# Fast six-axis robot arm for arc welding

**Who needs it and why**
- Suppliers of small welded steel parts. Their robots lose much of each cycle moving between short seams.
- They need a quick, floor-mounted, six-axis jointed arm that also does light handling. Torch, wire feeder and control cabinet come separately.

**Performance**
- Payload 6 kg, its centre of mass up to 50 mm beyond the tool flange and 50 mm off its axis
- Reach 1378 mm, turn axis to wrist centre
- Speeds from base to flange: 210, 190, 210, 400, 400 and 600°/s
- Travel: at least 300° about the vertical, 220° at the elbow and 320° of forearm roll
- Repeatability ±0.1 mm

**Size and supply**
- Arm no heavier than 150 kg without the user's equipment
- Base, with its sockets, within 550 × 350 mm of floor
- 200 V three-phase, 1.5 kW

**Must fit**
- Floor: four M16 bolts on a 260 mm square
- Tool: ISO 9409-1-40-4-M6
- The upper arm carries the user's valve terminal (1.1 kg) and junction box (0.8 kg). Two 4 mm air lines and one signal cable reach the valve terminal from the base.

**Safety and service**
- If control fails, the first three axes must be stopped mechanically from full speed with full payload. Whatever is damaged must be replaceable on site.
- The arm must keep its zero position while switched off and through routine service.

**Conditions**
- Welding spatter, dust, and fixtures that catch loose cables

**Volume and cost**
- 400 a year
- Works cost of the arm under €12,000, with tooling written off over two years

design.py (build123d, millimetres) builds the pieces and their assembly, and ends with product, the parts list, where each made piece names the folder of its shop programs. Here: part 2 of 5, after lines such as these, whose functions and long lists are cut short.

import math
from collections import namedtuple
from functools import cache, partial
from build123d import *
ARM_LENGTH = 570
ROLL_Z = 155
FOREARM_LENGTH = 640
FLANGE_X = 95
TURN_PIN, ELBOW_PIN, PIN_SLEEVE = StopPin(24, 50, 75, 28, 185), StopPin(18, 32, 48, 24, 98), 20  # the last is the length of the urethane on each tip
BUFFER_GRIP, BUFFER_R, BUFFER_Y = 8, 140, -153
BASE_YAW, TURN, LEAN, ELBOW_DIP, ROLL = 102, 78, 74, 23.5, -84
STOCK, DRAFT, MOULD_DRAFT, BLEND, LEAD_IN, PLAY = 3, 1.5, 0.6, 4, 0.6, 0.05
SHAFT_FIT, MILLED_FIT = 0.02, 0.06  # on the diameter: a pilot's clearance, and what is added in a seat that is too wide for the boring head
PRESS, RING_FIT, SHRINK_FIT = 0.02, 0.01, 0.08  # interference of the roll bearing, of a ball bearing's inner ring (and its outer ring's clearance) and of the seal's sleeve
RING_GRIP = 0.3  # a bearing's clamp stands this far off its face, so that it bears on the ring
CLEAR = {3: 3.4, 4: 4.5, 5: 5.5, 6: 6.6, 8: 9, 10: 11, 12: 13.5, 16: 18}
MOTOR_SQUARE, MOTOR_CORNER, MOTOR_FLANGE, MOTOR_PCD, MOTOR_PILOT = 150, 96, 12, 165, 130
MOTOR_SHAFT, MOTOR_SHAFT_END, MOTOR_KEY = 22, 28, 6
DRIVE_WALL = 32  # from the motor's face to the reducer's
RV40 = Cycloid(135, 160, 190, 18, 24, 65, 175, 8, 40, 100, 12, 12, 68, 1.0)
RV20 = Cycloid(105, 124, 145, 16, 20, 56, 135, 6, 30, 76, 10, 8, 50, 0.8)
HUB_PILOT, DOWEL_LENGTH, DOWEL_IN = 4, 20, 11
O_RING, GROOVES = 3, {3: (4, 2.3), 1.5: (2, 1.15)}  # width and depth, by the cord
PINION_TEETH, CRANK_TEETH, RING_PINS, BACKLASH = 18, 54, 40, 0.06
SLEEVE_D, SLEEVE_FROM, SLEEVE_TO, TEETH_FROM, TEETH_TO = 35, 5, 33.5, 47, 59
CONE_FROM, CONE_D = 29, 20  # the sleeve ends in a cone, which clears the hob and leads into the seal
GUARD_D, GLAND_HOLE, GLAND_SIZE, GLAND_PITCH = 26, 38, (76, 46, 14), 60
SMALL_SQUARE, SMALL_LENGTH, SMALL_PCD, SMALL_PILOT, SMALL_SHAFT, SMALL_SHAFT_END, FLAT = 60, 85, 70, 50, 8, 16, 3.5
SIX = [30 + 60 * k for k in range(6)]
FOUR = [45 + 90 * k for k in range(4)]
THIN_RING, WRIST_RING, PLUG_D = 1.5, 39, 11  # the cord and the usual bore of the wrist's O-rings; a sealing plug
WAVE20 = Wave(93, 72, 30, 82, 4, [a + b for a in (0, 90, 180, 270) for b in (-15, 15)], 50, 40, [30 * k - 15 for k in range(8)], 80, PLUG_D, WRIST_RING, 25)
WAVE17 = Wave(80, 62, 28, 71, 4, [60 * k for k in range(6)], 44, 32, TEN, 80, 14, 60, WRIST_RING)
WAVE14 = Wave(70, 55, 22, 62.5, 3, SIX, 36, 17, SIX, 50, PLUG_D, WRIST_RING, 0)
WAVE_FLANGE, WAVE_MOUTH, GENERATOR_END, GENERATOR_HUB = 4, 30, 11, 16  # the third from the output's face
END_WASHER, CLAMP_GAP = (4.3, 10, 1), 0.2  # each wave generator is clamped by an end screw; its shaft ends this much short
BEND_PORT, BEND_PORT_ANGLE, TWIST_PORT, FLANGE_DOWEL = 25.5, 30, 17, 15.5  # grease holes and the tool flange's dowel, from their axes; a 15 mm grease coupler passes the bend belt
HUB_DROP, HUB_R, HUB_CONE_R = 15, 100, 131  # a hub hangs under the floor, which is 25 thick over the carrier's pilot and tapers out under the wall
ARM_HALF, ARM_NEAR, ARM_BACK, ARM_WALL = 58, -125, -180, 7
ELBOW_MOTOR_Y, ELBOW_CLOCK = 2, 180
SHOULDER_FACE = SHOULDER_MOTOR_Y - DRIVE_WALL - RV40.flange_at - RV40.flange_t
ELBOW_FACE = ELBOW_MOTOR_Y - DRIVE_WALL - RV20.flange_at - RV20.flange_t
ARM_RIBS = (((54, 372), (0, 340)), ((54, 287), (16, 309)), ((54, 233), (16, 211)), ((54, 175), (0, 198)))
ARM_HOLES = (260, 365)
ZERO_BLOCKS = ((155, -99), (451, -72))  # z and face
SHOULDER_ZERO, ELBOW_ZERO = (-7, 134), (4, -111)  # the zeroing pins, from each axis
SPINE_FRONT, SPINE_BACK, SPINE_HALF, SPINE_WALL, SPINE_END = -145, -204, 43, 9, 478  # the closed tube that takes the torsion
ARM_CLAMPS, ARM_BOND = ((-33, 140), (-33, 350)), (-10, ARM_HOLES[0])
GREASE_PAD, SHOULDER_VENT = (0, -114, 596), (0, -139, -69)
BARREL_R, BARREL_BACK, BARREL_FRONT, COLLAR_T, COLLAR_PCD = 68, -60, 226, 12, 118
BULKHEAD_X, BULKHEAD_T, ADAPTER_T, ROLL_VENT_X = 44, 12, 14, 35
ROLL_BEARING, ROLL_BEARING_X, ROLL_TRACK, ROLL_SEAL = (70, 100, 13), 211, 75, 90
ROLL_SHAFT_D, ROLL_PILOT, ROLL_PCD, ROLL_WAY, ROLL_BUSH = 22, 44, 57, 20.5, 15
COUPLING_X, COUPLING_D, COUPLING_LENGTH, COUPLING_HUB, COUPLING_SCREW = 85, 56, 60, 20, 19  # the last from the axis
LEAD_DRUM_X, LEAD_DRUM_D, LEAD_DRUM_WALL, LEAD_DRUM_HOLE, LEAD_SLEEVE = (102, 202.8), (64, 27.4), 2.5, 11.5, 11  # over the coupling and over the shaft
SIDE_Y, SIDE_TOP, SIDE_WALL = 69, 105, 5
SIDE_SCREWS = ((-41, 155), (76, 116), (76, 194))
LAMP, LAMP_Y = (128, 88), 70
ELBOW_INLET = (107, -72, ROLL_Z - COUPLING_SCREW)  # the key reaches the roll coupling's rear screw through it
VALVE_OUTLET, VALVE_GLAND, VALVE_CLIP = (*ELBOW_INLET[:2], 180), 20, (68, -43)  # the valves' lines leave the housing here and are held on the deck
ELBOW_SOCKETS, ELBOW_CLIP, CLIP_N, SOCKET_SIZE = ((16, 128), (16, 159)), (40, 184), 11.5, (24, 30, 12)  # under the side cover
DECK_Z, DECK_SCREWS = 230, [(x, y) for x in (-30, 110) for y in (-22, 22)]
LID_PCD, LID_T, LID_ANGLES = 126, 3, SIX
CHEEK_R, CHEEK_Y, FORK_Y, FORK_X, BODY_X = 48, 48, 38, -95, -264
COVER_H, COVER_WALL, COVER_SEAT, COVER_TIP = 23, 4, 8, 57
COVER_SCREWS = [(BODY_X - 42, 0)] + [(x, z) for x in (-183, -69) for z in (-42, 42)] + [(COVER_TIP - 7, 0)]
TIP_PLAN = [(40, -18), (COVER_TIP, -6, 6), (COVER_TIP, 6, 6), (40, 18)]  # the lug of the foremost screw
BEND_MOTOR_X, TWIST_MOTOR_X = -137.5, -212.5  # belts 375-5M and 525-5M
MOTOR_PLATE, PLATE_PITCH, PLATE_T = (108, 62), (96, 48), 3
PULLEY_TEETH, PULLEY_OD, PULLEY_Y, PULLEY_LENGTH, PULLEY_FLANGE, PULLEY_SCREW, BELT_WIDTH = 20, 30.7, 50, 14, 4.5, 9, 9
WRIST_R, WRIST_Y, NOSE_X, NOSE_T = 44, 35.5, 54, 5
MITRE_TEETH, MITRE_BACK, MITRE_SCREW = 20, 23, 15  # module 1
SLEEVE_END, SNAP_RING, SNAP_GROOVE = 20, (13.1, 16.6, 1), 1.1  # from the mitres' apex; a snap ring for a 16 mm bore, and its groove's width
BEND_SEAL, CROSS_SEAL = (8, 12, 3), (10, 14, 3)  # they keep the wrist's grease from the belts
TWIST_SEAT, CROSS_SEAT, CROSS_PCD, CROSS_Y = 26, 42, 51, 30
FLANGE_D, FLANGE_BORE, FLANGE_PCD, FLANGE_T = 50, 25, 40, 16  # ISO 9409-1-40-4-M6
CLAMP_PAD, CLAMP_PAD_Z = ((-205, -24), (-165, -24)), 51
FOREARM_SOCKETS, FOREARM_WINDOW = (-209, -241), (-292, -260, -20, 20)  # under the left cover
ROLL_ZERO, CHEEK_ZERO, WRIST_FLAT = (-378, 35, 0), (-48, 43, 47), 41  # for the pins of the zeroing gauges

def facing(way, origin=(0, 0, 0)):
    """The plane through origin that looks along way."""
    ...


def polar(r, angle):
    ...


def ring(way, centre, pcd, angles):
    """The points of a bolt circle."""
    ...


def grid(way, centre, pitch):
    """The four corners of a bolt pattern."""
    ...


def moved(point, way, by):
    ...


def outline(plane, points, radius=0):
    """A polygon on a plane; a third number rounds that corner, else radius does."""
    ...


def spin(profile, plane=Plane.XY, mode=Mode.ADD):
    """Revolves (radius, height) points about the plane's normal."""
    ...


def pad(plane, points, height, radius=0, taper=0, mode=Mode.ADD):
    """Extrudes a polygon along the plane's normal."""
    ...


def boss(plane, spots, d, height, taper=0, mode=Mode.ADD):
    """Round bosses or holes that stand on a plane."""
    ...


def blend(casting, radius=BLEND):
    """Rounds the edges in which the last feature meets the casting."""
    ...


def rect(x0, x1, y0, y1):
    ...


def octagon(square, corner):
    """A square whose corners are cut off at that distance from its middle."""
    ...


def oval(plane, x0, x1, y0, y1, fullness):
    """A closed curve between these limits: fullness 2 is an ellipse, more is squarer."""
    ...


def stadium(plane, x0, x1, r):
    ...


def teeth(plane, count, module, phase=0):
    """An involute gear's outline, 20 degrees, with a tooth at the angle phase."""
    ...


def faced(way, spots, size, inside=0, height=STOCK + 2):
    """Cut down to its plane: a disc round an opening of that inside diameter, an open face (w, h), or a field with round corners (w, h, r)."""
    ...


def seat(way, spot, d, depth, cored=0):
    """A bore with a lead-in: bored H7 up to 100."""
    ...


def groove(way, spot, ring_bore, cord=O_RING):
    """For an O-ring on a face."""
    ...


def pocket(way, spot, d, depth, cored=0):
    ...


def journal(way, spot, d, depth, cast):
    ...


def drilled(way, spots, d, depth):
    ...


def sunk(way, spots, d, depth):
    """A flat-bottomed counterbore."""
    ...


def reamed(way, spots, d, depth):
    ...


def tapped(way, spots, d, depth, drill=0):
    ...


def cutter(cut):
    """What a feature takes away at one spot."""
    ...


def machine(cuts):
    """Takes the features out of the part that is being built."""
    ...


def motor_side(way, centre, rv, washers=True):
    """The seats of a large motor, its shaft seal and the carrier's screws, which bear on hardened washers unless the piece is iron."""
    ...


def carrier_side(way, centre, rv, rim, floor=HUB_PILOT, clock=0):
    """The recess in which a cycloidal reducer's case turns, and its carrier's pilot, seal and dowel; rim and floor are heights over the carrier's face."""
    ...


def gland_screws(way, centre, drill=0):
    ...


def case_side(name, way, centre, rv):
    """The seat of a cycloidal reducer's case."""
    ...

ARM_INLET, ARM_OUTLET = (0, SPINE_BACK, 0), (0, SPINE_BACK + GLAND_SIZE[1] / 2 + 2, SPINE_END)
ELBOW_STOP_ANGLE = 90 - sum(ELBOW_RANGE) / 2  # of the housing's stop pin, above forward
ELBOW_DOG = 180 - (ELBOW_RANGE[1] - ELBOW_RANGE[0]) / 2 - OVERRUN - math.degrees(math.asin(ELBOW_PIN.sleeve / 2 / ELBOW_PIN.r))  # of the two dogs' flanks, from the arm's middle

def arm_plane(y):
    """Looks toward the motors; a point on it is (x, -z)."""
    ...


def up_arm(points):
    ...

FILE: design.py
@cache
def arm_skin():
    web, side = ARM_BACK + 9, Plane.YZ.offset(-110)
    with BuildPart() as hollow:
        half = ARM_HALF - ARM_WALL - 2
        pad(arm_plane(web), up_arm([(-half, 126, 14), (half, 126, 14), (half, 400, 200), (half + 8, 480, 14), (-half - 8, 480, 14), (-half, 400, 200)]), 120, taper=-DRAFT)
        pad(side, [(ARM_BACK, 385), (web - 1, 385), (web + 2, 410, 40), (web + 55, 490), (ARM_BACK, 490)], 220, mode=Mode.SUBTRACT)
    with BuildPart() as arm:
        half = ARM_HALF + 1.5
        pad(arm_plane(ARM_BACK), up_arm([(-half, -half, half - 1), (half, -half, half - 1), (half, 395, 500), (half + 17, 560), (-half - 17, 560), (-half, 395, 500)]), 122, taper=DRAFT)
        pad(side, [(ARM_BACK - 1, -70), (ARM_NEAR, -70), (ARM_NEAR, 415, 90), (ELBOW_FACE - 8, 500, 40), (ELBOW_FACE - 8, 570), (-104, 570), (ARM_BACK - 1, 466)], 220, mode=Mode.INTERSECT)
        blend(arm, 3)
        add(hollow.part, mode=Mode.SUBTRACT)
        # The spine: its back, the seat of the upper gland, and its front with two barrel bands; then the slanted ribs
        half = SPINE_HALF + 2
        pad(facing("-Y", (0, ARM_BACK, 0)), [(-half, -half, SPINE_HALF), (half, -half, SPINE_HALF), (half, SPINE_END + 2), (-half, SPINE_END + 2)], ARM_BACK - SPINE_BACK + STOCK, taper=1)
        pad(arm_plane(ARM_BACK), up_arm(rect(-half, half, SPINE_END - 30, SPINE_END + 2)), 24)
        pad(facing("-Y", moved(ARM_OUTLET, "+Y", GLAND_SIZE[1] / 2 + 2)), rect(-half - 1, half + 1, 0, 40), 60, mode=Mode.SUBTRACT)
        pad(arm_plane(web - 2), up_arm(rect(-34, 34, 110, 460)), SPINE_FRONT - web + 2, radius=6, taper=10)
        for z0, z1 in ((196, 234), (294, 336)):
            spin([(0, z0 - 3), (22, z0 - 3), (27, z0), (27, z1), (22, z1 + 3), (0, z1 + 3)], Plane((0, -155.5, 0)))
        for (x0, z0), (x1, z1) in ARM_RIBS:
            for s in (-1, 1):
                pad(arm_plane(web - 1), up_arm([(s * x0, z0 - 5), (s * x0, z0 + 5), (s * (x1 - 1), z1 + 5), (s * (x1 - 1), z1 - 5)]), 40, taper=2)
        boss(arm_plane(web - 1), [(s * 47, -z0) for (_, z0), _ in ARM_RIBS[1:3] for s in (-1, 1)], 17, 43, taper=2)
        for z, face in ZERO_BLOCKS:
            pad(arm_plane(web - 1), up_arm(rect(-24, 24, z - 21, z + 21)), face + STOCK - web + 1, radius=9, taper=2)
        # The hubs
        spin([(0, SHOULDER_FACE + STOCK), (99, SHOULDER_FACE + STOCK), (100, -128, 10), (66, -142), (0, -142)], arm_plane(0))
        blend(arm)
        spin([(0, ELBOW_FACE + STOCK), (79, ELBOW_FACE + STOCK), (80, -96, 12), (48, -112, 40), (0, -112)], facing("+Y", (0, 0, ARM_LENGTH)))
        boss(facing("-Y", moved(GREASE_PAD, "+Y", 8)), [(0, 0)], 44, 8 + STOCK, taper=8)
        blend(arm)
        # A rib backs the flanks where the bumpers press them, a block takes the zeroing pin, and a dog on each flank meets the elbow's stop pin
        pad(arm_plane(web - 1), up_arm(rect(-ARM_HALF + 4, ARM_HALF - 4, BUFFER_R - 20, BUFFER_R + 12)), ARM_NEAR - 3 - web + 1, taper=2)
        pad(arm_plane(SPINE_FRONT - 2), up_arm(rect(-17, 17, 90, ZERO_BLOCKS[0][0])), ZERO_BLOCKS[0][1] + STOCK - SPINE_FRONT + 2, taper=1)
        for s in (-1, 1):
            dog = [polar(r, 90 + s * a) for r, a in ((74, ELBOW_DOG), (ELBOW_PIN.r + 12, ELBOW_DOG), (ELBOW_PIN.r + 20, ELBOW_DOG - 20), (74, ELBOW_DOG - 20))]
            pad(facing("+Y", (0, -102, ARM_LENGTH)), dog, ELBOW_FACE - 4 + 102, radius=2, taper=1)
        for z, face, rv in ((0, SHOULDER_FACE, RV40), (ARM_LENGTH, ELBOW_FACE, RV20)):
            r, floor = rv.case / 2 - STOCK, face - (rv.length - rv.flange_at - rv.flange_t) - 5
            spin([(0, face + 5), (r + 0.5, face + 5), (r - 0.5, floor, 3), (0, floor)], facing("+Y", (0, 0, z)), Mode.SUBTRACT)
    return arm.part


@cache
def arm_channel():
    """The spine's bore, in which the harness runs, with its two mouths and two windows."""
    front, back, half = SPINE_FRONT - SPINE_WALL + 1, SPINE_BACK + SPINE_WALL, SPINE_HALF - SPINE_WALL
    with BuildPart() as channel:
        pad(Plane.XY.offset(-14), [(-half + 12, front), (half - 12, front), (half - 6, ARM_BACK), (half - 6, back), (6 - half, back), (6 - half, ARM_BACK)], SPINE_END - 4, radius=6)
        pad(arm_plane(back + 6), up_arm([(-half, -32, 30), (half, -32, 30), (half, 88, 10), (-half, 88, 10)]), -140 - back - 6)
        boss(facing("-Y", ARM_INLET).offset(-SPINE_WALL - 8), [(0, 0)], GLAND_HOLE, 40)
        boss(facing("+Z", ARM_OUTLET).offset(-20), [(0, 0)], GLAND_HOLE, 30)
        boss(arm_plane(front - 2), [(0, -z) for z in ARM_HOLES], 34, 30)
    return channel.part


ARM_CUTS = {
    "back": faced("-Y", [(0, SPINE_BACK, (SPINE_END - SPINE_HALF) / 2)], (2 * SPINE_HALF + 8, SPINE_END + SPINE_HALF + 8)),
    "clamp screws": tapped("-Y", [(x, SPINE_BACK, z) for x, z in ARM_CLAMPS], 5, 10),
    "lower gland screws": gland_screws("-Y", ARM_INLET),
    "grease pad": faced("-Y", [GREASE_PAD], 48),
    "elbow grease way": tapped("-Y", [GREASE_PAD], 8, 11, 26),
    "vent seat": pocket("-Y", moved(SHOULDER_VENT, "-Y", 5), 15, 5),
    "shoulder vent": tapped("-Y", [SHOULDER_VENT], 6, 8, 17),
    **case_side("shoulder", "+Y", (0, SHOULDER_FACE, 0), RV40),
    **case_side("elbow", "+Y", (0, ELBOW_FACE, ARM_LENGTH), RV20),
    "lower zeroing face": faced("+Y", [(0, ZERO_BLOCKS[0][1], ZERO_BLOCKS[0][0] - 16)], (52, 78, 10)),
    "upper zeroing face": faced("+Y", [(0, ZERO_BLOCKS[1][1], ZERO_BLOCKS[1][0])], (52, 46, 10)),
    **{f"{name} zeroing holes": tapped("+Y", ring("+Y", (0, y, z), 26, angles), 4, 8) for name, (z, y), angles in zip(("lower", "upper"), ZERO_BLOCKS, ((0, 90, 180, 270), (0, 90, 180)))},
    "shoulder zeroing pin": reamed("+Y", [(SHOULDER_ZERO[0], ZERO_BLOCKS[0][1], SHOULDER_ZERO[1])], 8, 10),
    "elbow zeroing pin": reamed("+Y", [(ELBOW_ZERO[0], ZERO_BLOCKS[1][1], ARM_LENGTH + ELBOW_ZERO[1])], 8, 10),
    "rib holes": tapped("+Y", [(s * 46, ARM_BACK + 51, z0) for (_, z0), _ in ARM_RIBS[1:3] for s in (-1, 1)], 5, 10),
    "window hole": tapped("+Y", [(0, SPINE_FRONT, ARM_HOLES[0] - 21)], 3, SPINE_WALL + 1),
    "earth screw": tapped("+Y", [(ARM_BOND[0], SPINE_BACK + SPINE_WALL, ARM_BOND[1])], 4, SPINE_WALL + 2),
    "upper gland screws": gland_screws("+Z", ARM_OUTLET),
}


@cache
def arm_casting():
    with BuildPart() as arm:
        add(arm_skin())
        add(arm_channel(), mode=Mode.SUBTRACT)
    return arm.part


def make_lower_arm():
    with BuildPart() as arm:
        add(arm_casting())
        machine(ARM_CUTS)
    return arm.part


# ---------------------------------------------------------------- Elbow housing

ELBOW = (0, ELBOW_MOTOR_Y, 0)
ELBOW_HUB = moved(ELBOW, "-Y", DRIVE_WALL)
ELBOW_RIM = ELBOW_FACE + 3
BARREL_ROWS = [(BARREL_BACK - STOCK, 0, 2), (-15, 0, 2), (35, 4, 2.1), (85, 24, 2.4), (135, 24, 2.4), (182, 5, 2.1), (BARREL_FRONT + STOCK, 0, 2)]  # x, how far the belly hangs, fullness
SIDE_PLAN = [(-54, 112), (-38, 98), (70, 98), (94, 120), (94, 188), (68, 210), (-38, 210), (-54, 194)]
ROLL_NIPPLE, ELBOW_LUG, LAMP_BOSS, FRONT_BOSS = (197, ROLL_Z), (4, -46, -97), (106, 98), (168, 66, 110)
GUSSET_T = 36
ELBOW_SOCKET = ring("-Y", (0, -GUSSET_T, 0), 2 * ELBOW_PIN.r, [ELBOW_STOP_ANGLE])[0]
ELBOW_VENT = (0, -20, -86)
# The roll bearing's grease way is drilled at a slant from the middle of its seat to the nipple's hole
ROLL_GREASE_AT = Plane((ROLL_BEARING_X + ROLL_BEARING[2] / 2, ROLL_BEARING[1] / 2, ROLL_Z), x_dir=(0, 0, 1), z_dir=(*polar(1, -27), 0)).offset(5)
ROLL_GREASE = drilled("+Z", [(0, 0, 0)], 3, 28)


@cache
def elbow_skin():
    with BuildPart() as skin:
        loft([oval(facing("+X", (x, 0, ROLL_Z)), -BARREL_R, BARREL_R, -BARREL_R - belly, BARREL_R, n) for x, belly, n in BARREL_ROWS])
        left, right = facing("+Y"), facing("-Y")
        pad(left.offset(ELBOW_MOTOR_Y + STOCK - 1), rect(-83, 83, -83, 83), 60, radius=32, taper=-2, mode=Mode.SUBTRACT)  # room for the motor
        # The elbow boss, with its gussets and zeroing lug
        boss_plan = octagon(MOTOR_SQUARE + 8, MOTOR_CORNER + 2)
        pad(left, boss_plan, ELBOW_MOTOR_Y + STOCK, radius=6, taper=DRAFT)
        pad(right, boss_plan, 30, radius=6, taper=DRAFT)
        spin([(0, 0), (90, 0), (88, 30), (85, -ELBOW_RIM, 2), (0, -ELBOW_RIM)], right)
        pad(right, [(-66, 30), (60, -10), (146, 24, 10), (160, 90), (100, 130), (-52, 130)], GUSSET_T, taper=3)
        pad(right, rect(ELBOW_LUG[0] - 24, ELBOW_LUG[0] + 24, ELBOW_LUG[2] - 24, -70), -ELBOW_RIM - 2, radius=6, taper=DRAFT)
        spin([(0, -ELBOW_HUB[1] + HUB_PILOT + STOCK), (RV20.flange / 2 - 1, -ELBOW_HUB[1] + HUB_PILOT + STOCK, 3), (RV20.flange / 2, 70), (0, 70)], right, Mode.SUBTRACT)
        # The side cover's seat, the lamp's and the nipple's bosses, the harness inlet and the deck's two saddles
        pad(left, up_arm([(x + math.copysign(2, x), z + math.copysign(2, z - ROLL_Z)) for x, z in SIDE_PLAN]), SIDE_Y + STOCK, radius=10, taper=DRAFT)
        blend(skin)
        boss(left, up_arm([LAMP]), 40, LAMP_Y + STOCK, taper=3)
        blend(skin)
        pad(left, up_arm(rect(162, 209, ROLL_Z - 14, ROLL_Z + 14)), LAMP_Y + STOCK, radius=5, taper=DRAFT)
        blend(skin)
        x, y, z = ELBOW_INLET
        pad(right, [(x - 44, z - 27, 26), (x + 44, z - 27, 26), (x + 44, z + 15, 12), (x + 17, VALVE_OUTLET[2] + 17, 14), (x - 17, VALVE_OUTLET[2] + 17, 14), (x - 44, z + 15, 12)], STOCK - y, taper=2)
        blend(skin)
        boss(left, up_arm([LAMP_BOSS]), 18, SIDE_Y + STOCK, taper=DRAFT)
        boss(left, up_arm([FRONT_BOSS[::2]]), 16, FRONT_BOSS[1] + STOCK, taper=DRAFT)
        for x in sorted({x for x, _ in DECK_SCREWS}):
            for plane, flip in ((left, up_arm), (right, list)):
                pad(plane, flip(rect(x - 11, x + 11, ROLL_Z + 30, DECK_Z + STOCK)), 34, radius=3, taper=DRAFT)
    return skin.part


@cache
def elbow_room():
    """The motor room, the room in which the harness winds, and a window from each to the side cover."""
    axis = facing("+X", (0, 0, ROLL_Z))
    with BuildPart() as room:
        front = BULKHEAD_X + BULKHEAD_T
        loft([oval(axis.offset(x), -r, r, -r - belly, r, n) for x, r, belly, n in ((front, 57, 0, 2.1), (95, 60, 22, 2.4), (135, 60, 23, 2.4), (170, 58, 8, 2.2), (ROLL_BEARING_X - 9, 50, 0, 2))])
        spin([(0, BARREL_BACK - 35), (58, BARREL_BACK - 35), (58, BULKHEAD_X - STOCK, 4), (WAVE20.case / 2 - STOCK, BULKHEAD_X - STOCK), (WAVE20.case / 2 - STOCK, 120),
              (43, 120), (43, BARREL_FRONT + 35), (0, BARREL_FRONT + 35)], axis)
        for x0, x1 in ((-27, -5), (front + 1, 88)):
            pad(facing("+Y", (0, 30, 0)), up_arm(rect(x0, x1, ROLL_Z - 31, ROLL_Z + 31)), SIDE_Y - 5, radius=8)
    return room.part


ELBOW_CUTS = {
    **carrier_side("-Y", ELBOW_HUB, RV20, ELBOW_HUB[1] - ELBOW_RIM, clock=ELBOW_CLOCK),
    "gland seat": faced("-Y", [moved(ELBOW_INLET, "+Z", 17)], (GLAND_SIZE[0] + 14, GLAND_SIZE[1] + 44, 10)),
    "valve gland": tapped("-Y", [VALVE_OUTLET], VALVE_GLAND, 12, 23),
    "harness inlet": pocket("-Y", ELBOW_INLET, GLAND_HOLE, 20),
    "gland screws": gland_screws("-Y", ELBOW_INLET, drill=16),
    "stop pin seat": faced("-Y", [ELBOW_SOCKET], ELBOW_PIN.d + 7, height=20),
    "stop pin socket": reamed("-Y", [ELBOW_SOCKET], ELBOW_PIN.d, ELBOW_PIN.socket),
    "vent pipe's way": pocket("-Y", (ROLL_VENT_X, -BARREL_R - 2, ROLL_Z), 10, 14),
    "motor face": faced("+Y", [ELBOW], (MOTOR_SQUARE + 14, MOTOR_SQUARE + 14, 32)),
    **motor_side("+Y", ELBOW, RV20),
    "zeroing lug": faced("+Y", [moved(ELBOW_LUG, "-Z", 8)], (64, 38, 6), height=-ELBOW_LUG[1] + 1),
    "zeroing holes": tapped("+Y", ring("+Y", moved(ELBOW_LUG, "-Z", 4), 20, (0, 180, 270)), 4, 8),
    "zeroing pin": reamed("+Y", [(ELBOW_ZERO[0], ELBOW_LUG[1], ELBOW_ZERO[1])], 8, 17),
    "cover face": faced("+Y", [(20, SIDE_Y, ROLL_Z - 1)], (158, 122, 10)),
    "cover screws": tapped("+Y", [(x, SIDE_Y, z) for x, z in SIDE_SCREWS], 5, 13),
    "socket screws": tapped("+Y", [(x, SIDE_Y, z) for x, z in ELBOW_SOCKETS], 3, 9),
    "clip screw": tapped("+Y", [(ELBOW_CLIP[0], SIDE_Y, ELBOW_CLIP[1])], 4, 10),
    "small boss": faced("+Y", [(LAMP_BOSS[0], SIDE_Y, LAMP_BOSS[1])], 18),
    "small boss hole": tapped("+Y", [(LAMP_BOSS[0], SIDE_Y, LAMP_BOSS[1])], 5, 8),
    "front boss": faced("+Y", [FRONT_BOSS], 18),
    "front boss hole": tapped("+Y", [FRONT_BOSS], 4, 6),
    "lamp face": faced("+Y", [(LAMP[0], LAMP_Y, LAMP[1])], 38),
    "lamp thread": tapped("+Y", [(LAMP[0], LAMP_Y, LAMP[1])], 16, 16, 42),
    "nipple pad": faced("+Y", [(185, LAMP_Y, ROLL_Z)], (60, 40, 10)),
    "roll nipple": tapped("+Y", [(ROLL_NIPPLE[0], LAMP_Y, ROLL_NIPPLE[1])], 8, 8),
    "elbow vent": tapped("-Z", [ELBOW_VENT], 6, 8, 67),
    "pad hole": tapped("+Y", [(170, LAMP_Y, ROLL_Z)], 4, 6),
    "roll zeroing pin": reamed("+Y", [(183, LAMP_Y, ROLL_Z)], 5, 6),
    "tooling holes": drilled("+Y", [(x, 0, z) for x, z in ((102, 24), (140, 38), (104, 48))], 9, 37),
    "back face": faced("-X", [(BARREL_BACK, 0, ROLL_Z)], 2 * BARREL_R + 4, 112),
    "lid screws": tapped("-X", ring("-X", (BARREL_BACK, 0, ROLL_Z), LID_PCD, LID_ANGLES), 4, 10),
    "bulkhead": faced("-X", [(BULKHEAD_X, 0, ROLL_Z)], WAVE20.flange + 2, WAVE20.case - 10),
    "roll reducer pilot": seat("-X", (BULKHEAD_X, 0, ROLL_Z), WAVE20.case, BULKHEAD_T + 1, WAVE20.case - 2 * STOCK),
    "roll reducer screws": tapped("-X", ring("+X", (BULKHEAD_X, 0, ROLL_Z), WAVE20.pcd, WAVE20.bolts), 4, BULKHEAD_T + 2),
    "front face": faced("+X", [(BARREL_FRONT, 0, ROLL_Z)], 2 * BARREL_R + 4, 82),
    "roll bearing seat": seat("+X", (BARREL_FRONT, 0, ROLL_Z), ROLL_BEARING[1], BARREL_FRONT - ROLL_BEARING_X, 86),
    "shoulder bore": pocket("+X", (ROLL_BEARING_X, 0, ROLL_Z), 90, 10, 86),
    "collar screws": tapped("+X", ring("+X", (BARREL_FRONT, 0, ROLL_Z), COLLAR_PCD, [15 + 30 * k for k in (0, 2, 3, 5, 6, 8, 9, 11)]), 5, 12),
    "deck saddles": faced("+Z", [(x, 0, DECK_Z) for x in sorted({x for x, _ in DECK_SCREWS})], (34, 82, 10)),
    "deck screws": tapped("+Z", [(x, y, DECK_Z) for x, y in DECK_SCREWS], 6, 12),
}


@cache
def elbow_casting():
    with BuildPart() as housing:
        add(elbow_skin())
        add(elbow_room(), mode=Mode.SUBTRACT)
    return housing.part

def make_elbow_housing():
    with BuildPart() as housing:
        add(elbow_casting())
        machine(ELBOW_CUTS)
        add(cutter(ROLL_GREASE).moved(ROLL_GREASE_AT.location), mode=Mode.SUBTRACT)
    return housing.part


SIDE_CROWN = [(-48, 148), (-40, 140), (44, 128), (60, 142), (62, 176), (50, 192), (-38, 196), (-48, 186)]
SIDE_BOSS, SIDE_OUTLET, SIDE_SEATS = (33, ROLL_Z), (48, 112), (SIDE_Y + 22, SIDE_Y + 6, SIDE_Y + 6)
NOTCH, NOTCH_LEADS = (24, 10), ((4, 7), (-5.5, 4))  # width and height; each lead's place in it and its diameter
SIDE_CUTS = {
    "rim": faced("-Y", [(20, SIDE_Y, ROLL_Z - 1)], (156, 120)),
    "screw holes": drilled("-Y", [(x, SIDE_Y, z) for x, z in SIDE_SCREWS], CLEAR[5], 26),
    **{f"screw seat {k + 1}": sunk("+Y", [(x, SIDE_TOP, z)], 12, SIDE_TOP - y) for k, ((x, z), y) in enumerate(zip(SIDE_SCREWS, SIDE_SEATS))},
}


@cache
def side_shell(wall):
    """The faceted cover over the harness window, or the room inside its wall."""
    shrunk = lambda plan, by: Face(outline(facing("+Y"), up_arm(plan), 8).face().outer_wire().offset_2d(-by)) if by else outline(facing("+Y"), up_arm(plan), 8).face()
    levels = ((SIDE_PLAN, 0, SIDE_Y - STOCK - bool(wall)), (SIDE_PLAN, 0.6, SIDE_Y + 12 - wall / 2), (SIDE_CROWN, 0, SIDE_TOP - wall))
    with BuildPart() as shell:
        loft([shrunk(plan, inset + wall).moved(Pos(0, y, 0)) for plan, inset, y in levels], ruled=True)
    return shell.part


@cache
def side_cover_casting():
    with BuildPart() as room:
        add(side_shell(SIDE_WALL))
        boss(facing("-Y", (0, SIDE_TOP, 0)), SIDE_SCREWS, 25, SIDE_TOP - SIDE_Y + STOCK, taper=3, mode=Mode.SUBTRACT)
    with BuildPart() as cover:
        add(side_shell(0))
        boss(facing("+Y", (0, SIDE_TOP - 2, 0)), up_arm([SIDE_BOSS]), 40, 5, taper=15)
        boss(facing("+Y", (0, SIDE_TOP - 2, 0)), up_arm([(SIDE_BOSS[0] + x, SIDE_BOSS[1] + 28) for x in (-9, 0, 9)]), 13, 4, taper=15)
        extrude(oval(facing("+Y", (SIDE_BOSS[0], SIDE_TOP - 2, SIDE_BOSS[1])), -27, 25, -22, 22, 2), 3)
        add(room.part, mode=Mode.SUBTRACT)
        # The elbow motor's leads leave through a grommet in a notch of the rim
        pad(facing("+Y", (0, SIDE_Y - STOCK - 1, 0)), up_arm(rect(SIDE_OUTLET[0] - NOTCH[0] / 2, SIDE_OUTLET[0] + NOTCH[0] / 2, 90, SIDE_OUTLET[1])), STOCK + 1 + NOTCH[1], taper=3, mode=Mode.SUBTRACT)
    return cover.part


def make_elbow_cover():
    with BuildPart() as cover:
        add(side_cover_casting())
        machine(SIDE_CUTS)
    return cover.part


# ---------------------------------------------------------------- Forearm and wrist body

JOURNAL_X = ROLL_BEARING_X - FOREARM_LENGTH
NECK_X = BARREL_FRONT + COLLAR_T + 2 - FOREARM_LENGTH
FOREARM_END = (JOURNAL_X + RING_GRIP, 0, 0)
NECK_ROWS = [(NECK_X + 2, 36, 37, 11), (-365, 36, 37, 11), (-332, 37, 38, 12), (-300, 41, 41, 20), (-268, 45, 46, 34)]  # x, half width, half height, half flat
MOTOR_BAYS = (("+Y", BEND_MOTOR_X), ("-Y", TWIST_MOTOR_X))
NECK_HOLES = [Plane((x, 23.5, side * 24), x_dir=(1, 0, 0), z_dir=(0, 1, side)).offset(1) for x in (-377, -366) for side in (-1, 1)]
NECK_HOLE = tapped("+Z", [(0, 0, 0)], 4, 5, 6.5)


@cache
def forearm_skin():
    with BuildPart() as skin:
        for way in ("+Y", "-Y"):
            extrude(stadium(facing(way), BODY_X, 0, CHEEK_R + 1.3), CHEEK_Y + STOCK, taper=DRAFT)
        loft([outline(Plane.YZ.offset(x), [(w, -f), (w, f), (f, h), (0, h + 0.03 * f, 0), (-f, h), (-w, f), (-w, -f), (-f, -h), (0, -h - 0.03 * f, 0), (f, -h)], 8) for x, w, h, f in NECK_ROWS])
        blend(skin)
        spin([(0, JOURNAL_X - STOCK), (ROLL_TRACK / 2 + STOCK, JOURNAL_X - STOCK), (ROLL_TRACK / 2 + STOCK, NECK_X + 3), (30, NECK_X + 9), (0, NECK_X + 9)], Plane.YZ)
        blend(skin)
        for way in ("+Y", "-Y"):
            pad(facing(way).offset(FORK_Y), TIP_PLAN, CHEEK_Y + STOCK - FORK_Y, taper=DRAFT)
        pad(facing("-Y"), rect(CLAMP_PAD[0][0] - 9, CLAMP_PAD[1][0] + 9, 40, CLAMP_PAD_Z + STOCK), 34, radius=2, taper=DRAFT)
    return skin.part


@cache
def forearm_rooms():
    """The neck's bore with the leads' groove, the two motor bays and the leads' window, and the fork's gap."""
    with BuildPart() as bays:
        pad(Plane.YZ.offset(BODY_X - 4), rect(-39, 39, -38, 38), FORK_X - 8 - BODY_X + 4, radius=6)
        pad(Plane.YZ.offset(BODY_X), rect(-35, 35, -33, 33), -30, radius=14, taper=5)
        spin([(0, JOURNAL_X - 35), (ROLL_PILOT / 2 - STOCK, JOURNAL_X - 35), (ROLL_PILOT / 2 - STOCK, NECK_X), (26, NECK_X + 16), (26, BODY_X), (0, BODY_X)], Plane.YZ)
        for way, x in MOTOR_BAYS:
            pad(facing(way).offset(30), rect(x - 42, x + 33, -32, 32), CHEEK_Y - 5, radius=6)
        pad(facing("+Y").offset(20), rect(*FOREARM_WINDOW), CHEEK_Y + 5, radius=8)
        boss(Plane.YZ.offset(JOURNAL_X - 35), [(ROLL_WAY - 1, 0)], ROLL_BUSH + 3, NECK_X + 45 - JOURNAL_X)
    with BuildPart() as gap:
        pad(Plane.XY.offset(-70), [(FORK_X, -FORK_Y, 8), (70, -FORK_Y), (70, FORK_Y), (FORK_X, FORK_Y, 8)], 140)
        boss(facing("+Y").offset(-CHEEK_Y - 20), [(0, 0)], WAVE17.case - 2 * STOCK, 2 * CHEEK_Y + 40)
    return [bays.part, gap.part]


def cheek_cuts(name, way, motor_x):
    face = moved((0, 0, 0), way, CHEEK_Y)
    floor = moved(face, way, -WAVE_FLANGE)
    return {
        f"{name} face": faced(way, [moved(face, "+X", BODY_X / 2)], (2 * COVER_TIP - BODY_X + 4, 2 * CHEEK_R + 4)),
        f"{name} recess": pocket(way, face, WAVE17.flange + 1, WAVE_FLANGE, WAVE17.case - 2 * STOCK),
        f"{name} seat": seat(way, floor, WAVE17.case, CHEEK_Y - WAVE_FLANGE - FORK_Y + 1, WAVE17.case - 2 * STOCK),
        f"{name} cap screws": tapped(way, ring(way, floor, WAVE17.pcd, WAVE17.bolts), 4, 9),
        f"{name} plate screws": tapped(way, grid(way, moved(face, "+X", motor_x), PLATE_PITCH), 4, 13),
        f"{name} cover screws": tapped(way, [(x, face[1], z) for x, z in COVER_SCREWS], 4, 12),
    }


FOREARM_CUTS = {
    **cheek_cuts("left", *MOTOR_BAYS[0]),
    **cheek_cuts("right", *MOTOR_BAYS[1]),
    "socket screws": tapped("+Y", [(x, CHEEK_Y, 0) for x in FOREARM_SOCKETS], 3, 11),
    "roll zeroing seat": faced("+Y", [ROLL_ZERO], 14),
    "roll zeroing pin": reamed("+Y", [ROLL_ZERO], 5, 5),
    "bend zeroing seat": faced("+Z", [CHEEK_ZERO], (14, 20, 4)),
    "bend zeroing pin": reamed("+Z", [CHEEK_ZERO], 5, 6),
    "end face": faced("-X", [FOREARM_END], ROLL_TRACK + 10, ROLL_PILOT - 10),
    "journal": journal("-X", FOREARM_END, ROLL_BEARING[0] + PRESS, NECK_X - FOREARM_END[0], ROLL_TRACK + 2 * STOCK),
    "shaft pilot": seat("-X", FOREARM_END, ROLL_PILOT, 6, ROLL_PILOT - 2 * STOCK),
    "shaft screws": tapped("-X", ring("+X", FOREARM_END, ROLL_PCD, SIX), 5, 14),
    "clamp pad": faced("+Z", [((CLAMP_PAD[0][0] + CLAMP_PAD[1][0]) / 2, -17, CLAMP_PAD_Z)], (60, 38)),
    "clamp screws": tapped("+Z", [(x, y, CLAMP_PAD_Z) for x, y in CLAMP_PAD], 4, 9, 15),
}


@cache
def forearm_casting():
    with BuildPart() as forearm:
        add(forearm_skin())
        add(forearm_rooms(), mode=Mode.SUBTRACT)
    return forearm.part


def make_forearm():
    with BuildPart() as forearm:
        add(forearm_casting())
        machine(FOREARM_CUTS)
        add([cutter(NECK_HOLE).moved(at.location) for at in NECK_HOLES], mode=Mode.SUBTRACT)
    return forearm.part


@cache
def shell_cover(x0, x1, r, height, crown):
    """A round-ended cover that stands on the XY plane, with stock on its rim."""
    levels = lambda wall, start: [stadium(Plane.XY.offset(z), x0, x1, r - wall - inset) for z, inset in ((start, 0), (height - wall - crown, 2), (height - wall, 2 + crown * 0.8))]
    with BuildPart() as outside:
        loft(levels(0, -STOCK), ruled=True)
        fillet([e for e in outside.edges() if e.bounding_box().min.Z > 0], crown * 0.6)
    with BuildPart() as inside:
        loft(levels(COVER_WALL, -STOCK - 1), ruled=True)
    return outside.part, inside.part


COVER_SHELL = (BODY_X, 0, CHEEK_R, COVER_H, 10)
COVER_CUTS = {
    "rim": faced("-Z", [(BODY_X / 2, 0, 0)], (2 * COVER_TIP - BODY_X + 4, 2 * CHEEK_R + 4)),
    "screw holes": drilled("-Z", [(x, y, 0) for x, y in COVER_SCREWS], CLEAR[4], COVER_SEAT + 2),
    "screw seats": sunk("+Z", [(x, y, COVER_H) for x, y in COVER_SCREWS], 11, COVER_H - COVER_SEAT),
}


@cache
def forearm_cover_casting():
    outside, inside = shell_cover(*COVER_SHELL)
    with BuildPart() as room:
        add(inside)
        boss(facing("-Z", (0, 0, COVER_H)), COVER_SCREWS[:-1], 19, COVER_H + STOCK, taper=3, mode=Mode.SUBTRACT)
        boss(facing("-Z", (0, 0, COVER_H)), COVER_SCREWS[-1:], 18, COVER_H + STOCK + 1, taper=3, mode=Mode.SUBTRACT)
    with BuildPart() as cover:
        add(outside)
        pad(Plane.XY.offset(-STOCK), TIP_PLAN, COVER_SEAT + STOCK + 2, taper=DRAFT)
        add(room.part, mode=Mode.SUBTRACT)
    return cover.part


def make_forearm_cover():
    with BuildPart() as cover:
        add(forearm_cover_casting())
        machine(COVER_CUTS)
    return cover.part


BEND_HUB_Y = CHEEK_Y - WAVE17.length
BEND_WALL_Y = BEND_HUB_Y - 6.5
SMALL_SEAT, TWIST_NIPPLE_X = 16 + RING_FIT, 38  # the outer rings slide
WRIST_CUTS = {
    "left face": faced("+Y", [(0, WRIST_Y, 0)], 2 * WRIST_R + 4),
    "case room": pocket("+Y", (0, WRIST_Y, 0), WAVE17.case + 2, WRIST_Y - BEND_HUB_Y - 3),
    "bend hub pilot": seat("+Y", (0, BEND_HUB_Y + 3, 0), WAVE17.hub, 3),
    "bend shaft bearing seat": seat("+Y", (0, BEND_HUB_Y, 0), SMALL_SEAT, 5),
    "bend shaft way": drilled("+Y", [(0, BEND_HUB_Y - 5, 0)], 13.5, 3),
    "bend hub screws": drilled("+Y", ring("+Y", (0, BEND_HUB_Y, 0), WAVE17.hub_pcd, WAVE17.hub_bolts), CLEAR[4], 8),
    "right face": faced("-Y", [(0, -WRIST_Y, 0)], 2 * WRIST_R + 4),
    "sleeve recess": pocket("-Y", (0, -WRIST_Y, 0), 61, WRIST_Y - CROSS_Y),
    "cross sleeve pilot": seat("-Y", (0, -CROSS_Y, 0), CROSS_SEAT, 11),
    "gear room": pocket("-Y", (0, 11 - CROSS_Y, 0), CROSS_SEAT - 1, BEND_WALL_Y + CROSS_Y - 11),
    "cross sleeve screws": tapped("-Y", ring("-Y", (0, -CROSS_Y, 0), CROSS_PCD, FOUR), 4, 10),
    "nose face": faced("+X", [(NOSE_X, 0, 0)], WAVE14.flange + 6),
    "twist sleeve pilot": seat("+X", (NOSE_X, 0, 0), TWIST_SEAT, NOSE_X - 15),
    "twist reducer screws": tapped("+X", ring("+X", (NOSE_X, 0, 0), WAVE14.pcd, WAVE14.bolts), 3, 9),
    "nose seal": groove("+X", (NOSE_X, 0, 0), WRIST_RING, THIN_RING),
    # The old grease of both reducers passes the mitre gears and leaves by one vent
    "bend grease return": drilled("+Y", [(-WAVE17.hub_pcd / 2, BEND_HUB_Y, 0)], 4, 8),
    "twist grease way": drilled("+X", [(NOSE_X, 0, TWIST_PORT - 0.5)], 4, NOSE_X - TWIST_NIPPLE_X + 1),
    "twist grease return": drilled("+X", [(NOSE_X, 0, 0.5 - TWIST_PORT)], 4, NOSE_X - 7),
    "zeroing flat": faced("+Z", [(0, 0, WRIST_FLAT)], (40, 2 * WRIST_Y + 8)),
    "nipple seat": faced("+Z", [(TWIST_NIPPLE_X, 0, WAVE14.flange / 2 - 1)], 12, height=2),
    "twist nipple": tapped("+Z", [(TWIST_NIPPLE_X, 0, WAVE14.flange / 2 - 1)], 6, 8, 17),
    "wrist vent": tapped("+Z", [(0, -6, WRIST_FLAT)], 6, 8, 22),
    "zeroing pin": reamed("+Z", [(0, 18, WRIST_FLAT)], 5, 6),
}


@cache
def wrist_room():
    """The cored ways of the two shafts."""
    with BuildPart() as room:
        spin([(0, -WRIST_Y - 28), (CROSS_SEAT / 2 - STOCK - 2, -WRIST_Y - 28), (CROSS_SEAT / 2 - STOCK, 0), (CROSS_SEAT / 2 - STOCK - 1, BEND_WALL_Y - STOCK, 3), (0, BEND_WALL_Y - STOCK)], facing("+Y"))
        boss(Plane.YZ.offset(5), [(0, 0)], TWIST_SEAT - 2 * STOCK, NOSE_X + 20)
    return room.part


@cache
def wrist_casting():
    with BuildPart() as wrist:
        spin([(0, -WRIST_Y - STOCK), (WRIST_R - 2, -WRIST_Y - STOCK), (WRIST_R, 0), (WRIST_R - 2, WRIST_Y + STOCK), (0, WRIST_Y + STOCK)], facing("+Y"))
        spin([(0, 1), (WAVE14.flange / 2, 1), (WAVE14.flange / 2, NOSE_X + STOCK), (0, NOSE_X + STOCK)], Plane.YZ)
        blend(wrist, 2.5)
        spin([(0, BEND_HUB_Y + 3 + STOCK), (WAVE17.case / 2 - STOCK, BEND_HUB_Y + 3 + STOCK, 3), (WAVE17.case / 2 - 2, WRIST_Y + STOCK + 1), (0, WRIST_Y + STOCK + 1)], facing("+Y"), Mode.SUBTRACT)
        add(wrist_room(), mode=Mode.SUBTRACT)
    return wrist.part


def make_wrist_body():
    with BuildPart() as wrist:
        add(wrist_casting())
        machine(WRIST_CUTS)
    return wrist.part


# ---------------------------------------------------------------- Turned pieces: (diameter, up to z) from a start, outside and inside

Turned = namedtuple("Turned", "start outside inside", defaults=((),))
EDGE, DRILLED = 0.4, 14


def contour(start, steps, inside=False):
    """The (radius, z) points of a stepped outline, with a lead-in on each corner that stands out, except inside at a drilled hole."""
    points, sign = [], -1 if inside else 1
    for k, (d, end) in enumerate(steps):
        r = d / 2
        proud = lambda i: not 0 <= i < len(steps) or (sign * (d - steps[i][0]) > 2 * EDGE and not (inside and d <= DRILLED))
        points += [(r - sign * EDGE, start), (r, start + EDGE)] if proud(k - 1) else [(r, start)]
        points += [(r, end - EDGE), (r - sign * EDGE, end)] if proud(k + 1) else [(r, end)]
        start = end
    return points


def turn(piece):
    bore = contour(piece.start, piece.inside, True) if piece.inside else [(0, piece.start), (0, piece.outside[-1][1])]
    spin(contour(piece.start, piece.outside) + bore[::-1])


def flats(spans):
    """Flats on a shaft's +x side, as (distance from the axis, from z, to z)."""
    for x, z0, z1 in spans:
        pad(Plane.XY.offset(z0), rect(x, 10, -10, 10), z1 - z0, mode=Mode.SUBTRACT)


def through(piece_z, pcd, angles, bolt, depth):
    return drilled("+Z", ring("+Z", (0, 0, piece_z), pcd, angles), CLEAR[bolt], depth + 0.5)


PINION_KEYWAY, PINION_RELIEF = MOTOR_SHAFT / 2 + 2.8, (28.4, 24.5, 28.5)


def pinion_blank(rv, longer):
    return Turned(SLEEVE_FROM, [(SLEEVE_D, SLEEVE_TO), ((PINION_TEETH + 2) * rv.module, TEETH_TO + longer)], [(MOTOR_SHAFT, PINION_RELIEF[2]), (CLEAR[6], TEETH_TO + longer)])


def pinion_neck(rv):
    """Under the teeth's root, so that the cutter runs out."""
    return math.floor((PINION_TEETH - 2.5) * rv.module)


def pinion(rv, longer=0):
    start = Plane.XY.offset(TEETH_FROM + longer)
    with BuildPart() as gaps:
        boss(start, [(0, 0)], 30, TEETH_TO - TEETH_FROM)
        extrude(teeth(start, PINION_TEETH, rv.module), TEETH_TO - TEETH_FROM, mode=Mode.SUBTRACT)
    with BuildPart() as part:
        turn(pinion_blank(rv, longer))
        spin(rect(pinion_neck(rv) / 2, SLEEVE_D, SLEEVE_TO, TEETH_FROM + longer), mode=Mode.SUBTRACT)
        spin([(CONE_D / 2, SLEEVE_TO), (SLEEVE_D / 2, CONE_FROM), (SLEEVE_D / 2, SLEEVE_TO)], mode=Mode.SUBTRACT)
        spin(rect(0, PINION_RELIEF[0] / 2, *PINION_RELIEF[1:]), mode=Mode.SUBTRACT)
        pad(Plane.XY, rect(0, PINION_KEYWAY, -MOTOR_KEY / 2, MOTOR_KEY / 2), PINION_RELIEF[1] + 1, mode=Mode.SUBTRACT)
        add(gaps.part, mode=Mode.SUBTRACT)
    return part.part


def make_turn_pinion():
    return pinion(RV40, HUB_DROP)


def make_main_pinion():
    return pinion(RV40)


def make_elbow_pinion():
    return pinion(RV20)


ROLL_BACK = BULKHEAD_X - WAVE_FLANGE
ROLL_MOTOR_X, ROLL_OUT = ROLL_BACK - ADAPTER_T, ROLL_BACK + WAVE20.length
ROLL_FLANGE_X, GENERATOR_SEAL = ROLL_BEARING_X - 8, (GENERATOR_HUB, 24, 5)
ROLL_ADAPTER = Turned(ROLL_MOTOR_X, [(WAVE20.flange, ROLL_BACK), (WAVE_MOUTH - SHAFT_FIT, ROLL_BACK + 3)],
                      [(SMALL_PILOT, ROLL_MOTOR_X + 2), (GENERATOR_SEAL[1], ROLL_MOTOR_X + 2 + GENERATOR_SEAL[2]), (22, ROLL_BACK + 3)])
ROLL_ADAPTER_CUTS = {
    "reducer screws": through(ROLL_BACK, WAVE20.pcd, WAVE20.bolts, 4, ADAPTER_T),
    "motor screws": through(ROLL_BACK, SMALL_PCD, FOUR, 4, ADAPTER_T),
    "motor screw heads": sunk("+Z", ring("+Z", (0, 0, ROLL_BACK), SMALL_PCD, FOUR), 8, 5),
}
ROLL_VENT = (-WAVE20.flange / 2, 0, ROLL_VENT_X)
ROLL_ADAPTER_VENT = {"vent thread": tapped("-X", [ROLL_VENT], 6, 8), "vent way": drilled("-X", [ROLL_VENT], 3, 37)}
# The roll hub's stub drives the shaft through a double disc coupling: it has no play, and takes up growth and offset between the reducer's bearing and the forearm's
HUB_FLANGE_X, HUB_END, ROLL_SHAFT_END = COUPLING_X - 1, COUPLING_X + COUPLING_HUB, COUPLING_X + COUPLING_LENGTH - COUPLING_HUB
HUB_NIPPLE, HUB_SINK = (0, -24, ROLL_OUT + 7.5), 8
COUPLING_SCREWS = [(-8, -COUPLING_SCREW, COUPLING_X + z) for z in (COUPLING_HUB / 2, COUPLING_LENGTH - COUPLING_HUB / 2)]
ROLL_HUB = Turned(ROLL_OUT - 2, [(58, HUB_FLANGE_X), (ROLL_SHAFT_D - SHAFT_FIT, HUB_END)], [(WAVE20.hub, ROLL_OUT), (PLUG_D, HUB_END)])
ROLL_HUB_CUTS = {
    "screw holes": through(HUB_FLANGE_X, WAVE20.hub_pcd, WAVE20.hub_bolts, 4, HUB_FLANGE_X - ROLL_OUT),
    "screw heads": sunk("+Z", ring("+Z", (0, 0, HUB_FLANGE_X), WAVE20.hub_pcd, WAVE20.hub_bolts), 8, HUB_SINK),
    "nipple seat": sunk("-Y", [moved(HUB_NIPPLE, "-Y", 5)], 11, 5),
    "nipple": tapped("-Y", [HUB_NIPPLE], 6, 8, 20),
}
ROLL_SHAFT = Turned(ROLL_SHAFT_END, [(ROLL_SHAFT_D - SHAFT_FIT, ROLL_FLANGE_X), (77, ROLL_BEARING_X), (ROLL_PILOT - SHAFT_FIT, ROLL_BEARING_X + 4)])
ROLL_SHAFT_CUTS = {
    "screw holes": through(ROLL_BEARING_X, ROLL_PCD, SIX, 5, 8),
    "seat of the leads' bush": drilled("+Z", [(ROLL_WAY, 0, ROLL_BEARING_X + 4)], ROLL_BUSH, 12.5),
}
LEAD_SLOT = faced("+X", [(ROLL_WAY + 5, 0, (ROLL_FLANGE_X + ROLL_BEARING_X) / 2)], (6.4, 16, 3), height=13.5)  # the leads are laid in through it
COLLAR_END, COLLAR_ANGLES = BARREL_FRONT + COLLAR_T, [a + b for a in (0, 90, 180, 270) for b in (-15, 15)]
COLLAR = Turned(ROLL_BEARING_X + ROLL_BEARING[2], [(ROLL_BEARING[1] - 2 * PLAY, BARREL_FRONT + RING_GRIP), (2 * BARREL_R, COLLAR_END)], [(ROLL_SEAL - 3, COLLAR_END - 8), (ROLL_SEAL, COLLAR_END)])
COLLAR_CUTS = {
    "screw holes": through(COLLAR_END, COLLAR_PCD, COLLAR_ANGLES, 5, COLLAR_T),
    "screw heads": sunk("+Z", ring("+Z", (0, 0, COLLAR_END), COLLAR_PCD, COLLAR_ANGLES), 10, 6),
}
SEAL_SLEEVE = Turned(COLLAR.start, [(ROLL_TRACK, NECK_X + FOREARM_LENGTH)], [(ROLL_BEARING[0] + PRESS - SHRINK_FIT, NECK_X + FOREARM_LENGTH)])
# Each small shaft is located both ways by its inner bearing, whose outer ring lies between a shoulder and a snap ring (the bend shaft's, the reducer's output).
# The other one's outer ring floats on a wave washer, and so does the cheek bearing's in its room
CAP_TOP, SHAFT_END, WAVE_WASHER, FLOAT = CHEEK_Y + 4, PULLEY_Y + PULLEY_LENGTH, 1, 0.6
BEND_SEAL_Y, CROSS_SEAL_Y = PULLEY_Y + WAVE_WASHER, MITRE_BACK + 6
CAP_NOSE_D, CAP_NOSE_Y = 19, BEND_SEAL_Y + BEND_SEAL[2] + 1
BEND_CAP = Turned(PULLEY_Y - 5, [(WAVE_MOUTH - SHAFT_FIT, CHEEK_Y), (WAVE17.flange, CAP_TOP), (CAP_NOSE_D, CAP_NOSE_Y)], [(SMALL_SEAT, BEND_SEAL_Y), (BEND_SEAL[1], CAP_NOSE_Y - 1), (9.5, CAP_NOSE_Y)])
BEND_CAP_CUTS = {"screw holes": through(CAP_TOP, WAVE17.pcd, WAVE17.bolts, 4, 4), "nipple": tapped("+Z", [(*polar(BEND_PORT, BEND_PORT_ANGLE), CAP_TOP)], 6, 6.5, 7)}
CHEEK_CAP = Turned(CHEEK_Y - 7, [(WAVE17.case - SHAFT_FIT, CHEEK_Y - WAVE_FLANGE), (WAVE17.flange, CAP_TOP)], [(37 + RING_FIT, PULLEY_Y + FLOAT), (33, CAP_TOP)])
CHEEK_CAP_CUTS = {"screw holes": through(CAP_TOP, WAVE17.pcd, WAVE17.bolts, 4, 8)}
CROSS_SLEEVE = Turned(SLEEVE_END, [(CROSS_SEAT - SHAFT_FIT, CROSS_Y), (60, CROSS_Y + 5), (28, PULLEY_Y - 7), (25 + RING_FIT, PULLEY_Y)],
                      [(SMALL_SEAT, MITRE_BACK + 5), (CROSS_SEAL[1], CROSS_SEAL_Y + CROSS_SEAL[2]), (12, PULLEY_Y - 5 - WAVE_WASHER), (SMALL_SEAT, PULLEY_Y)])
CROSS_SLEEVE_CUTS = {"screw holes": through(CROSS_Y + 5, CROSS_PCD, FOUR, 4, 5)}
CROSS_GROOVE = (CROSS_SEAT - 2 * GROOVES[THIN_RING][1], SLEEVE_END + 4, SLEEVE_END + 4 + GROOVES[THIN_RING][0])
RING_GROOVE = (SNAP_RING[1], MITRE_BACK - SNAP_GROOVE, MITRE_BACK)
TWIST_BACK = NOSE_X + NOSE_T
TWIST_OUT = TWIST_BACK + WAVE14.length
TWIST_SLEEVE = Turned(SLEEVE_END, [(TWIST_SEAT - SHAFT_FIT, NOSE_X), (WAVE14.flange, TWIST_BACK), (WAVE_MOUTH - SHAFT_FIT, TWIST_BACK + 3)],
                      [(SMALL_SEAT, MITRE_BACK + 5), (13.5, TWIST_BACK - 2 - WAVE_WASHER), (SMALL_SEAT, TWIST_BACK + 3)])
TWIST_SLEEVE_CUTS = {
    "screw holes": through(TWIST_BACK, WAVE14.pcd, WAVE14.bolts, 3, NOSE_T),
    "grease holes": drilled("+Z", ring("+Z", (0, 0, TWIST_BACK), 2 * TWIST_PORT, (90, 270)), 3, NOSE_T + 0.5),
}
# k5 under the bearings that are pressed on, g6 under the one that the bend shaft's end screw clamps; gears, pulleys and wave generators slide on
SHAFT_SEAT, SHAFT_SLIDE, SHAFT_TIP, SHOULDER_D, GEAR_END, BEND_FLAT = SMALL_SHAFT + 0.004, SMALL_SHAFT - RING_FIT, SMALL_SHAFT - SHAFT_FIT, 10, 8, 4.3
BEND_COLLAR_Y, BEND_GENERATOR_Y, TWIST_GENERATOR_X = CHEEK_Y - WAVE_FLANGE - 1.5, BEND_HUB_Y + GENERATOR_END, TWIST_OUT - GENERATOR_END
BEND_SHAFT = Turned(BEND_HUB_Y - 5 + CLAMP_GAP, [(SHAFT_SLIDE, BEND_GENERATOR_Y + 1), (SHOULDER_D - SHAFT_FIT, BEND_COLLAR_Y), (13, PULLEY_Y - 6), (SHOULDER_D, PULLEY_Y - 5), (SHAFT_SEAT, PULLEY_Y), (SHAFT_TIP, SHAFT_END)])
BEND_SHAFT_FLATS = [(BEND_FLAT, BEND_GENERATOR_Y, BEND_COLLAR_Y - 0.5), (FLAT, CAP_NOSE_Y + 1, SHAFT_END + 1)]
BEND_SHAFT_CUTS = {"end screw": tapped("-Z", [(0, 0, BEND_SHAFT.start)], 4, 9)}
BEND_SPACER = Turned(BEND_HUB_Y, [(10.6, BEND_HUB_Y + 1.5), (13, BEND_GENERATOR_Y)], [(SMALL_SHAFT, BEND_GENERATOR_Y)])
CROSS_SHAFT = Turned(GEAR_END, [(SHAFT_TIP, MITRE_BACK), (SHAFT_SEAT, MITRE_BACK + 5), (SHOULDER_D, PULLEY_Y - 5), (SHAFT_SEAT, PULLEY_Y), (SHAFT_TIP, SHAFT_END)])
CROSS_SHAFT_FLATS = [(FLAT, GEAR_END - 1, SLEEVE_END - 1), BEND_SHAFT_FLATS[1]]
TWIST_SHAFT = Turned(GEAR_END, [(SHAFT_TIP, MITRE_BACK), (SHAFT_SEAT, MITRE_BACK + 5), (SHOULDER_D, TWIST_BACK - 2), (SHAFT_SEAT, TWIST_BACK + 3), (SHAFT_TIP, TWIST_GENERATOR_X - CLAMP_GAP)])
TWIST_SHAFT_FLATS = [CROSS_SHAFT_FLATS[0], (FLAT, TWIST_BACK + 3.5, TWIST_GENERATOR_X + 1)]
TWIST_SHAFT_CUTS = {"end screw": tapped("+Z", [(0, 0, TWIST_SHAFT.outside[-1][1])], 4, 9)}
# A pulley's recess takes the bend cap's nose; on the motors it is fitted flange outward, so that the belt runs between the two flanges
PULLEY = Turned(3, [(35, PULLEY_FLANGE), (PULLEY_OD, PULLEY_LENGTH)], [(CAP_NOSE_D + 2, CAP_NOSE_Y - PULLEY_Y + 0.6), (SMALL_SHAFT, PULLEY_LENGTH)])
PULLEY_CUTS = {"set screw": tapped("+X", [(PULLEY_OD / 2, 0, PULLEY_SCREW)], 4, PULLEY_OD / 2 - 2, PULLEY_OD / 2 - 1)}
GROOVE_R, GROOVE_DEPTH, GROOVE_FLANK, TIP_R, BELT_TOOTH = 1.6, 2.16, 6, 0.5, 3  # HTD 5M
TOOL_FLANGE = Turned(FLANGE_X - FLANGE_T, [(FLANGE_D, FLANGE_X)], [(WAVE14.hub, TWIST_OUT), (6, TWIST_OUT + 4), (FLANGE_BORE, FLANGE_X)])
TOOL_FLANGE_CUTS = {
    "reducer screws": through(TWIST_OUT + 4, WAVE14.hub_pcd, WAVE14.hub_bolts, 4, 4),
    "tool screws": tapped("+Z", ring("+Z", (0, 0, FLANGE_X), FLANGE_PCD, FOUR), 6, 9),
    "tool dowel": reamed("+Z", ring("+Z", (0, 0, FLANGE_X), FLANGE_PCD, [90]), 6, 7),
    "reducer dowel": reamed("-Z", [(FLANGE_DOWEL, 0, TWIST_OUT)], 3, 5),
}


# The stop pins are set with retaining compound, and drawn by the thread in their tips; z = 0 is the socket's mouth
def pin_blank(pin):
    return Turned(-pin.socket, [(pin.d - 2 * SHAFT_FIT, pin.length)])


def pin_cuts(pin):
    return {"puller thread": tapped("+Z", [(0, 0, pin.length)], 8, 12)}


def stop_pin(pin):
    with BuildPart() as part:
        turn(pin_blank(pin))
        machine(pin_cuts(pin))
    return part.part


def make_turn_stop_pin():
    return stop_pin(TURN_PIN)


def make_elbow_stop_pin():
    return stop_pin(ELBOW_PIN)


def make_roll_motor_flange():
    with BuildPart() as part:
        turn(ROLL_ADAPTER)
        machine(ROLL_ADAPTER_CUTS | ROLL_ADAPTER_VENT)
    return part.part


def make_roll_hub():
    with BuildPart() as part:
        turn(ROLL_HUB)
        machine(ROLL_HUB_CUTS)
    return part.part


def drum_wall(offset):
    """The lead drum's inside (radius, height), or a surface that far outside it; bell and tube narrow toward the front by their draft."""
    (back, front), (bell, tube) = LEAD_DRUM_X, [d / 2 - LEAD_DRUM_WALL + offset for d in LEAD_DRUM_D]
    face, slope = COUPLING_X + COUPLING_LENGTH + 0.2 + offset, math.tan(math.radians(MOULD_DRAFT))
    return [(0, back), (bell, back, 0.8 * offset), (bell - (face - back) * slope, face, 1.5 + offset), (tube + (front - face) * slope, face, 1.5 + LEAD_DRUM_WALL - offset), (tube, front), (0, front)]


def drum_notch(mode=Mode.ADD):
    """The leads' bush stands in it, and turns the drum with the shaft; its sides lean for the mould's shut-off."""
    boss(Plane.XY.offset(LEAD_DRUM_X[1] - 4), [polar(ROLL_WAY, ROLL)], ROLL_BUSH + 5, 4, taper=-5, mode=mode)


def make_lead_drum():
    """Lies on the roll shaft between coupling and flange, and keeps the forearm's leads off the shaft and the coupling."""
    with BuildPart() as part:
        spin(drum_wall(LEAD_DRUM_WALL))
        spin(drum_wall(0), mode=Mode.SUBTRACT)
        boss(facing("-X", COUPLING_SCREWS[1]), [(0, 0)], LEAD_DRUM_HOLE, LEAD_DRUM_D[0] / 2, taper=-1, mode=Mode.SUBTRACT)  # for the coupling's front screw
        drum_notch(Mode.SUBTRACT)
    return part.part


def make_roll_shaft():
    with BuildPart() as part:
        turn(ROLL_SHAFT)
        machine({**ROLL_SHAFT_CUTS, "slot": LEAD_SLOT})
    return part.part


def make_roll_collar():
    with BuildPart() as part:
        turn(COLLAR)
        machine(COLLAR_CUTS)
    return part.part


def make_seal_sleeve():
    """A hard track for the roll seal's lip."""
    with BuildPart() as part:
        turn(SEAL_SLEEVE)
    return part.part


def make_bend_cap():
    with BuildPart() as part:
        turn(BEND_CAP)
        machine(BEND_CAP_CUTS)
    return part.part


def make_cheek_cap():
    with BuildPart() as part:
        turn(CHEEK_CAP)
        machine(CHEEK_CAP_CUTS)
    return part.part


def make_cross_sleeve():
    with BuildPart() as part:
        turn(CROSS_SLEEVE)
        spin(rect(CROSS_GROOVE[0] / 2, CROSS_SEAT, *CROSS_GROOVE[1:]), mode=Mode.SUBTRACT)
        spin(rect(0, RING_GROOVE[0] / 2, *RING_GROOVE[1:]), mode=Mode.SUBTRACT)
        machine(CROSS_SLEEVE_CUTS)
    return part.part


def make_twist_sleeve():
    with BuildPart() as part:
        turn(TWIST_SLEEVE)
        spin(rect(0, RING_GROOVE[0] / 2, *RING_GROOVE[1:]), mode=Mode.SUBTRACT)
        machine(TWIST_SLEEVE_CUTS)
    return part.part


def make_bend_shaft():
    with BuildPart() as part:
        turn(BEND_SHAFT)
        flats(BEND_SHAFT_FLATS)
        machine(BEND_SHAFT_CUTS)
    return part.part


def make_bend_spacer():
    with BuildPart() as part:
        turn(BEND_SPACER)
    return part.part


def make_cross_shaft():
    with BuildPart() as part:
        turn(CROSS_SHAFT)
        flats(CROSS_SHAFT_FLATS)
    return part.part


def make_twist_shaft():
    with BuildPart() as part:
        turn(TWIST_SHAFT)
        flats(TWIST_SHAFT_FLATS)
        machine(TWIST_SHAFT_CUTS)
    return part.part


def groove_side():
    """The ends of the tip's round and of the straight flank, on the +y side of a pulley's groove that opens to +x."""
    r = PULLEY_OD / 2
    normal, centre = Vector(polar(1, 90 + GROOVE_FLANK)), Vector(r - GROOVE_DEPTH + GROOVE_R, 0)
    angle = GROOVE_FLANK + math.degrees(math.asin((centre.dot(normal) + GROOVE_R + TIP_R) / (r - TIP_R)))
    return [tuple(p)[:2] for p in (Vector(polar(r, angle)), Vector(polar(r - TIP_R, angle)) - normal * TIP_R, centre + normal * GROOVE_R)]
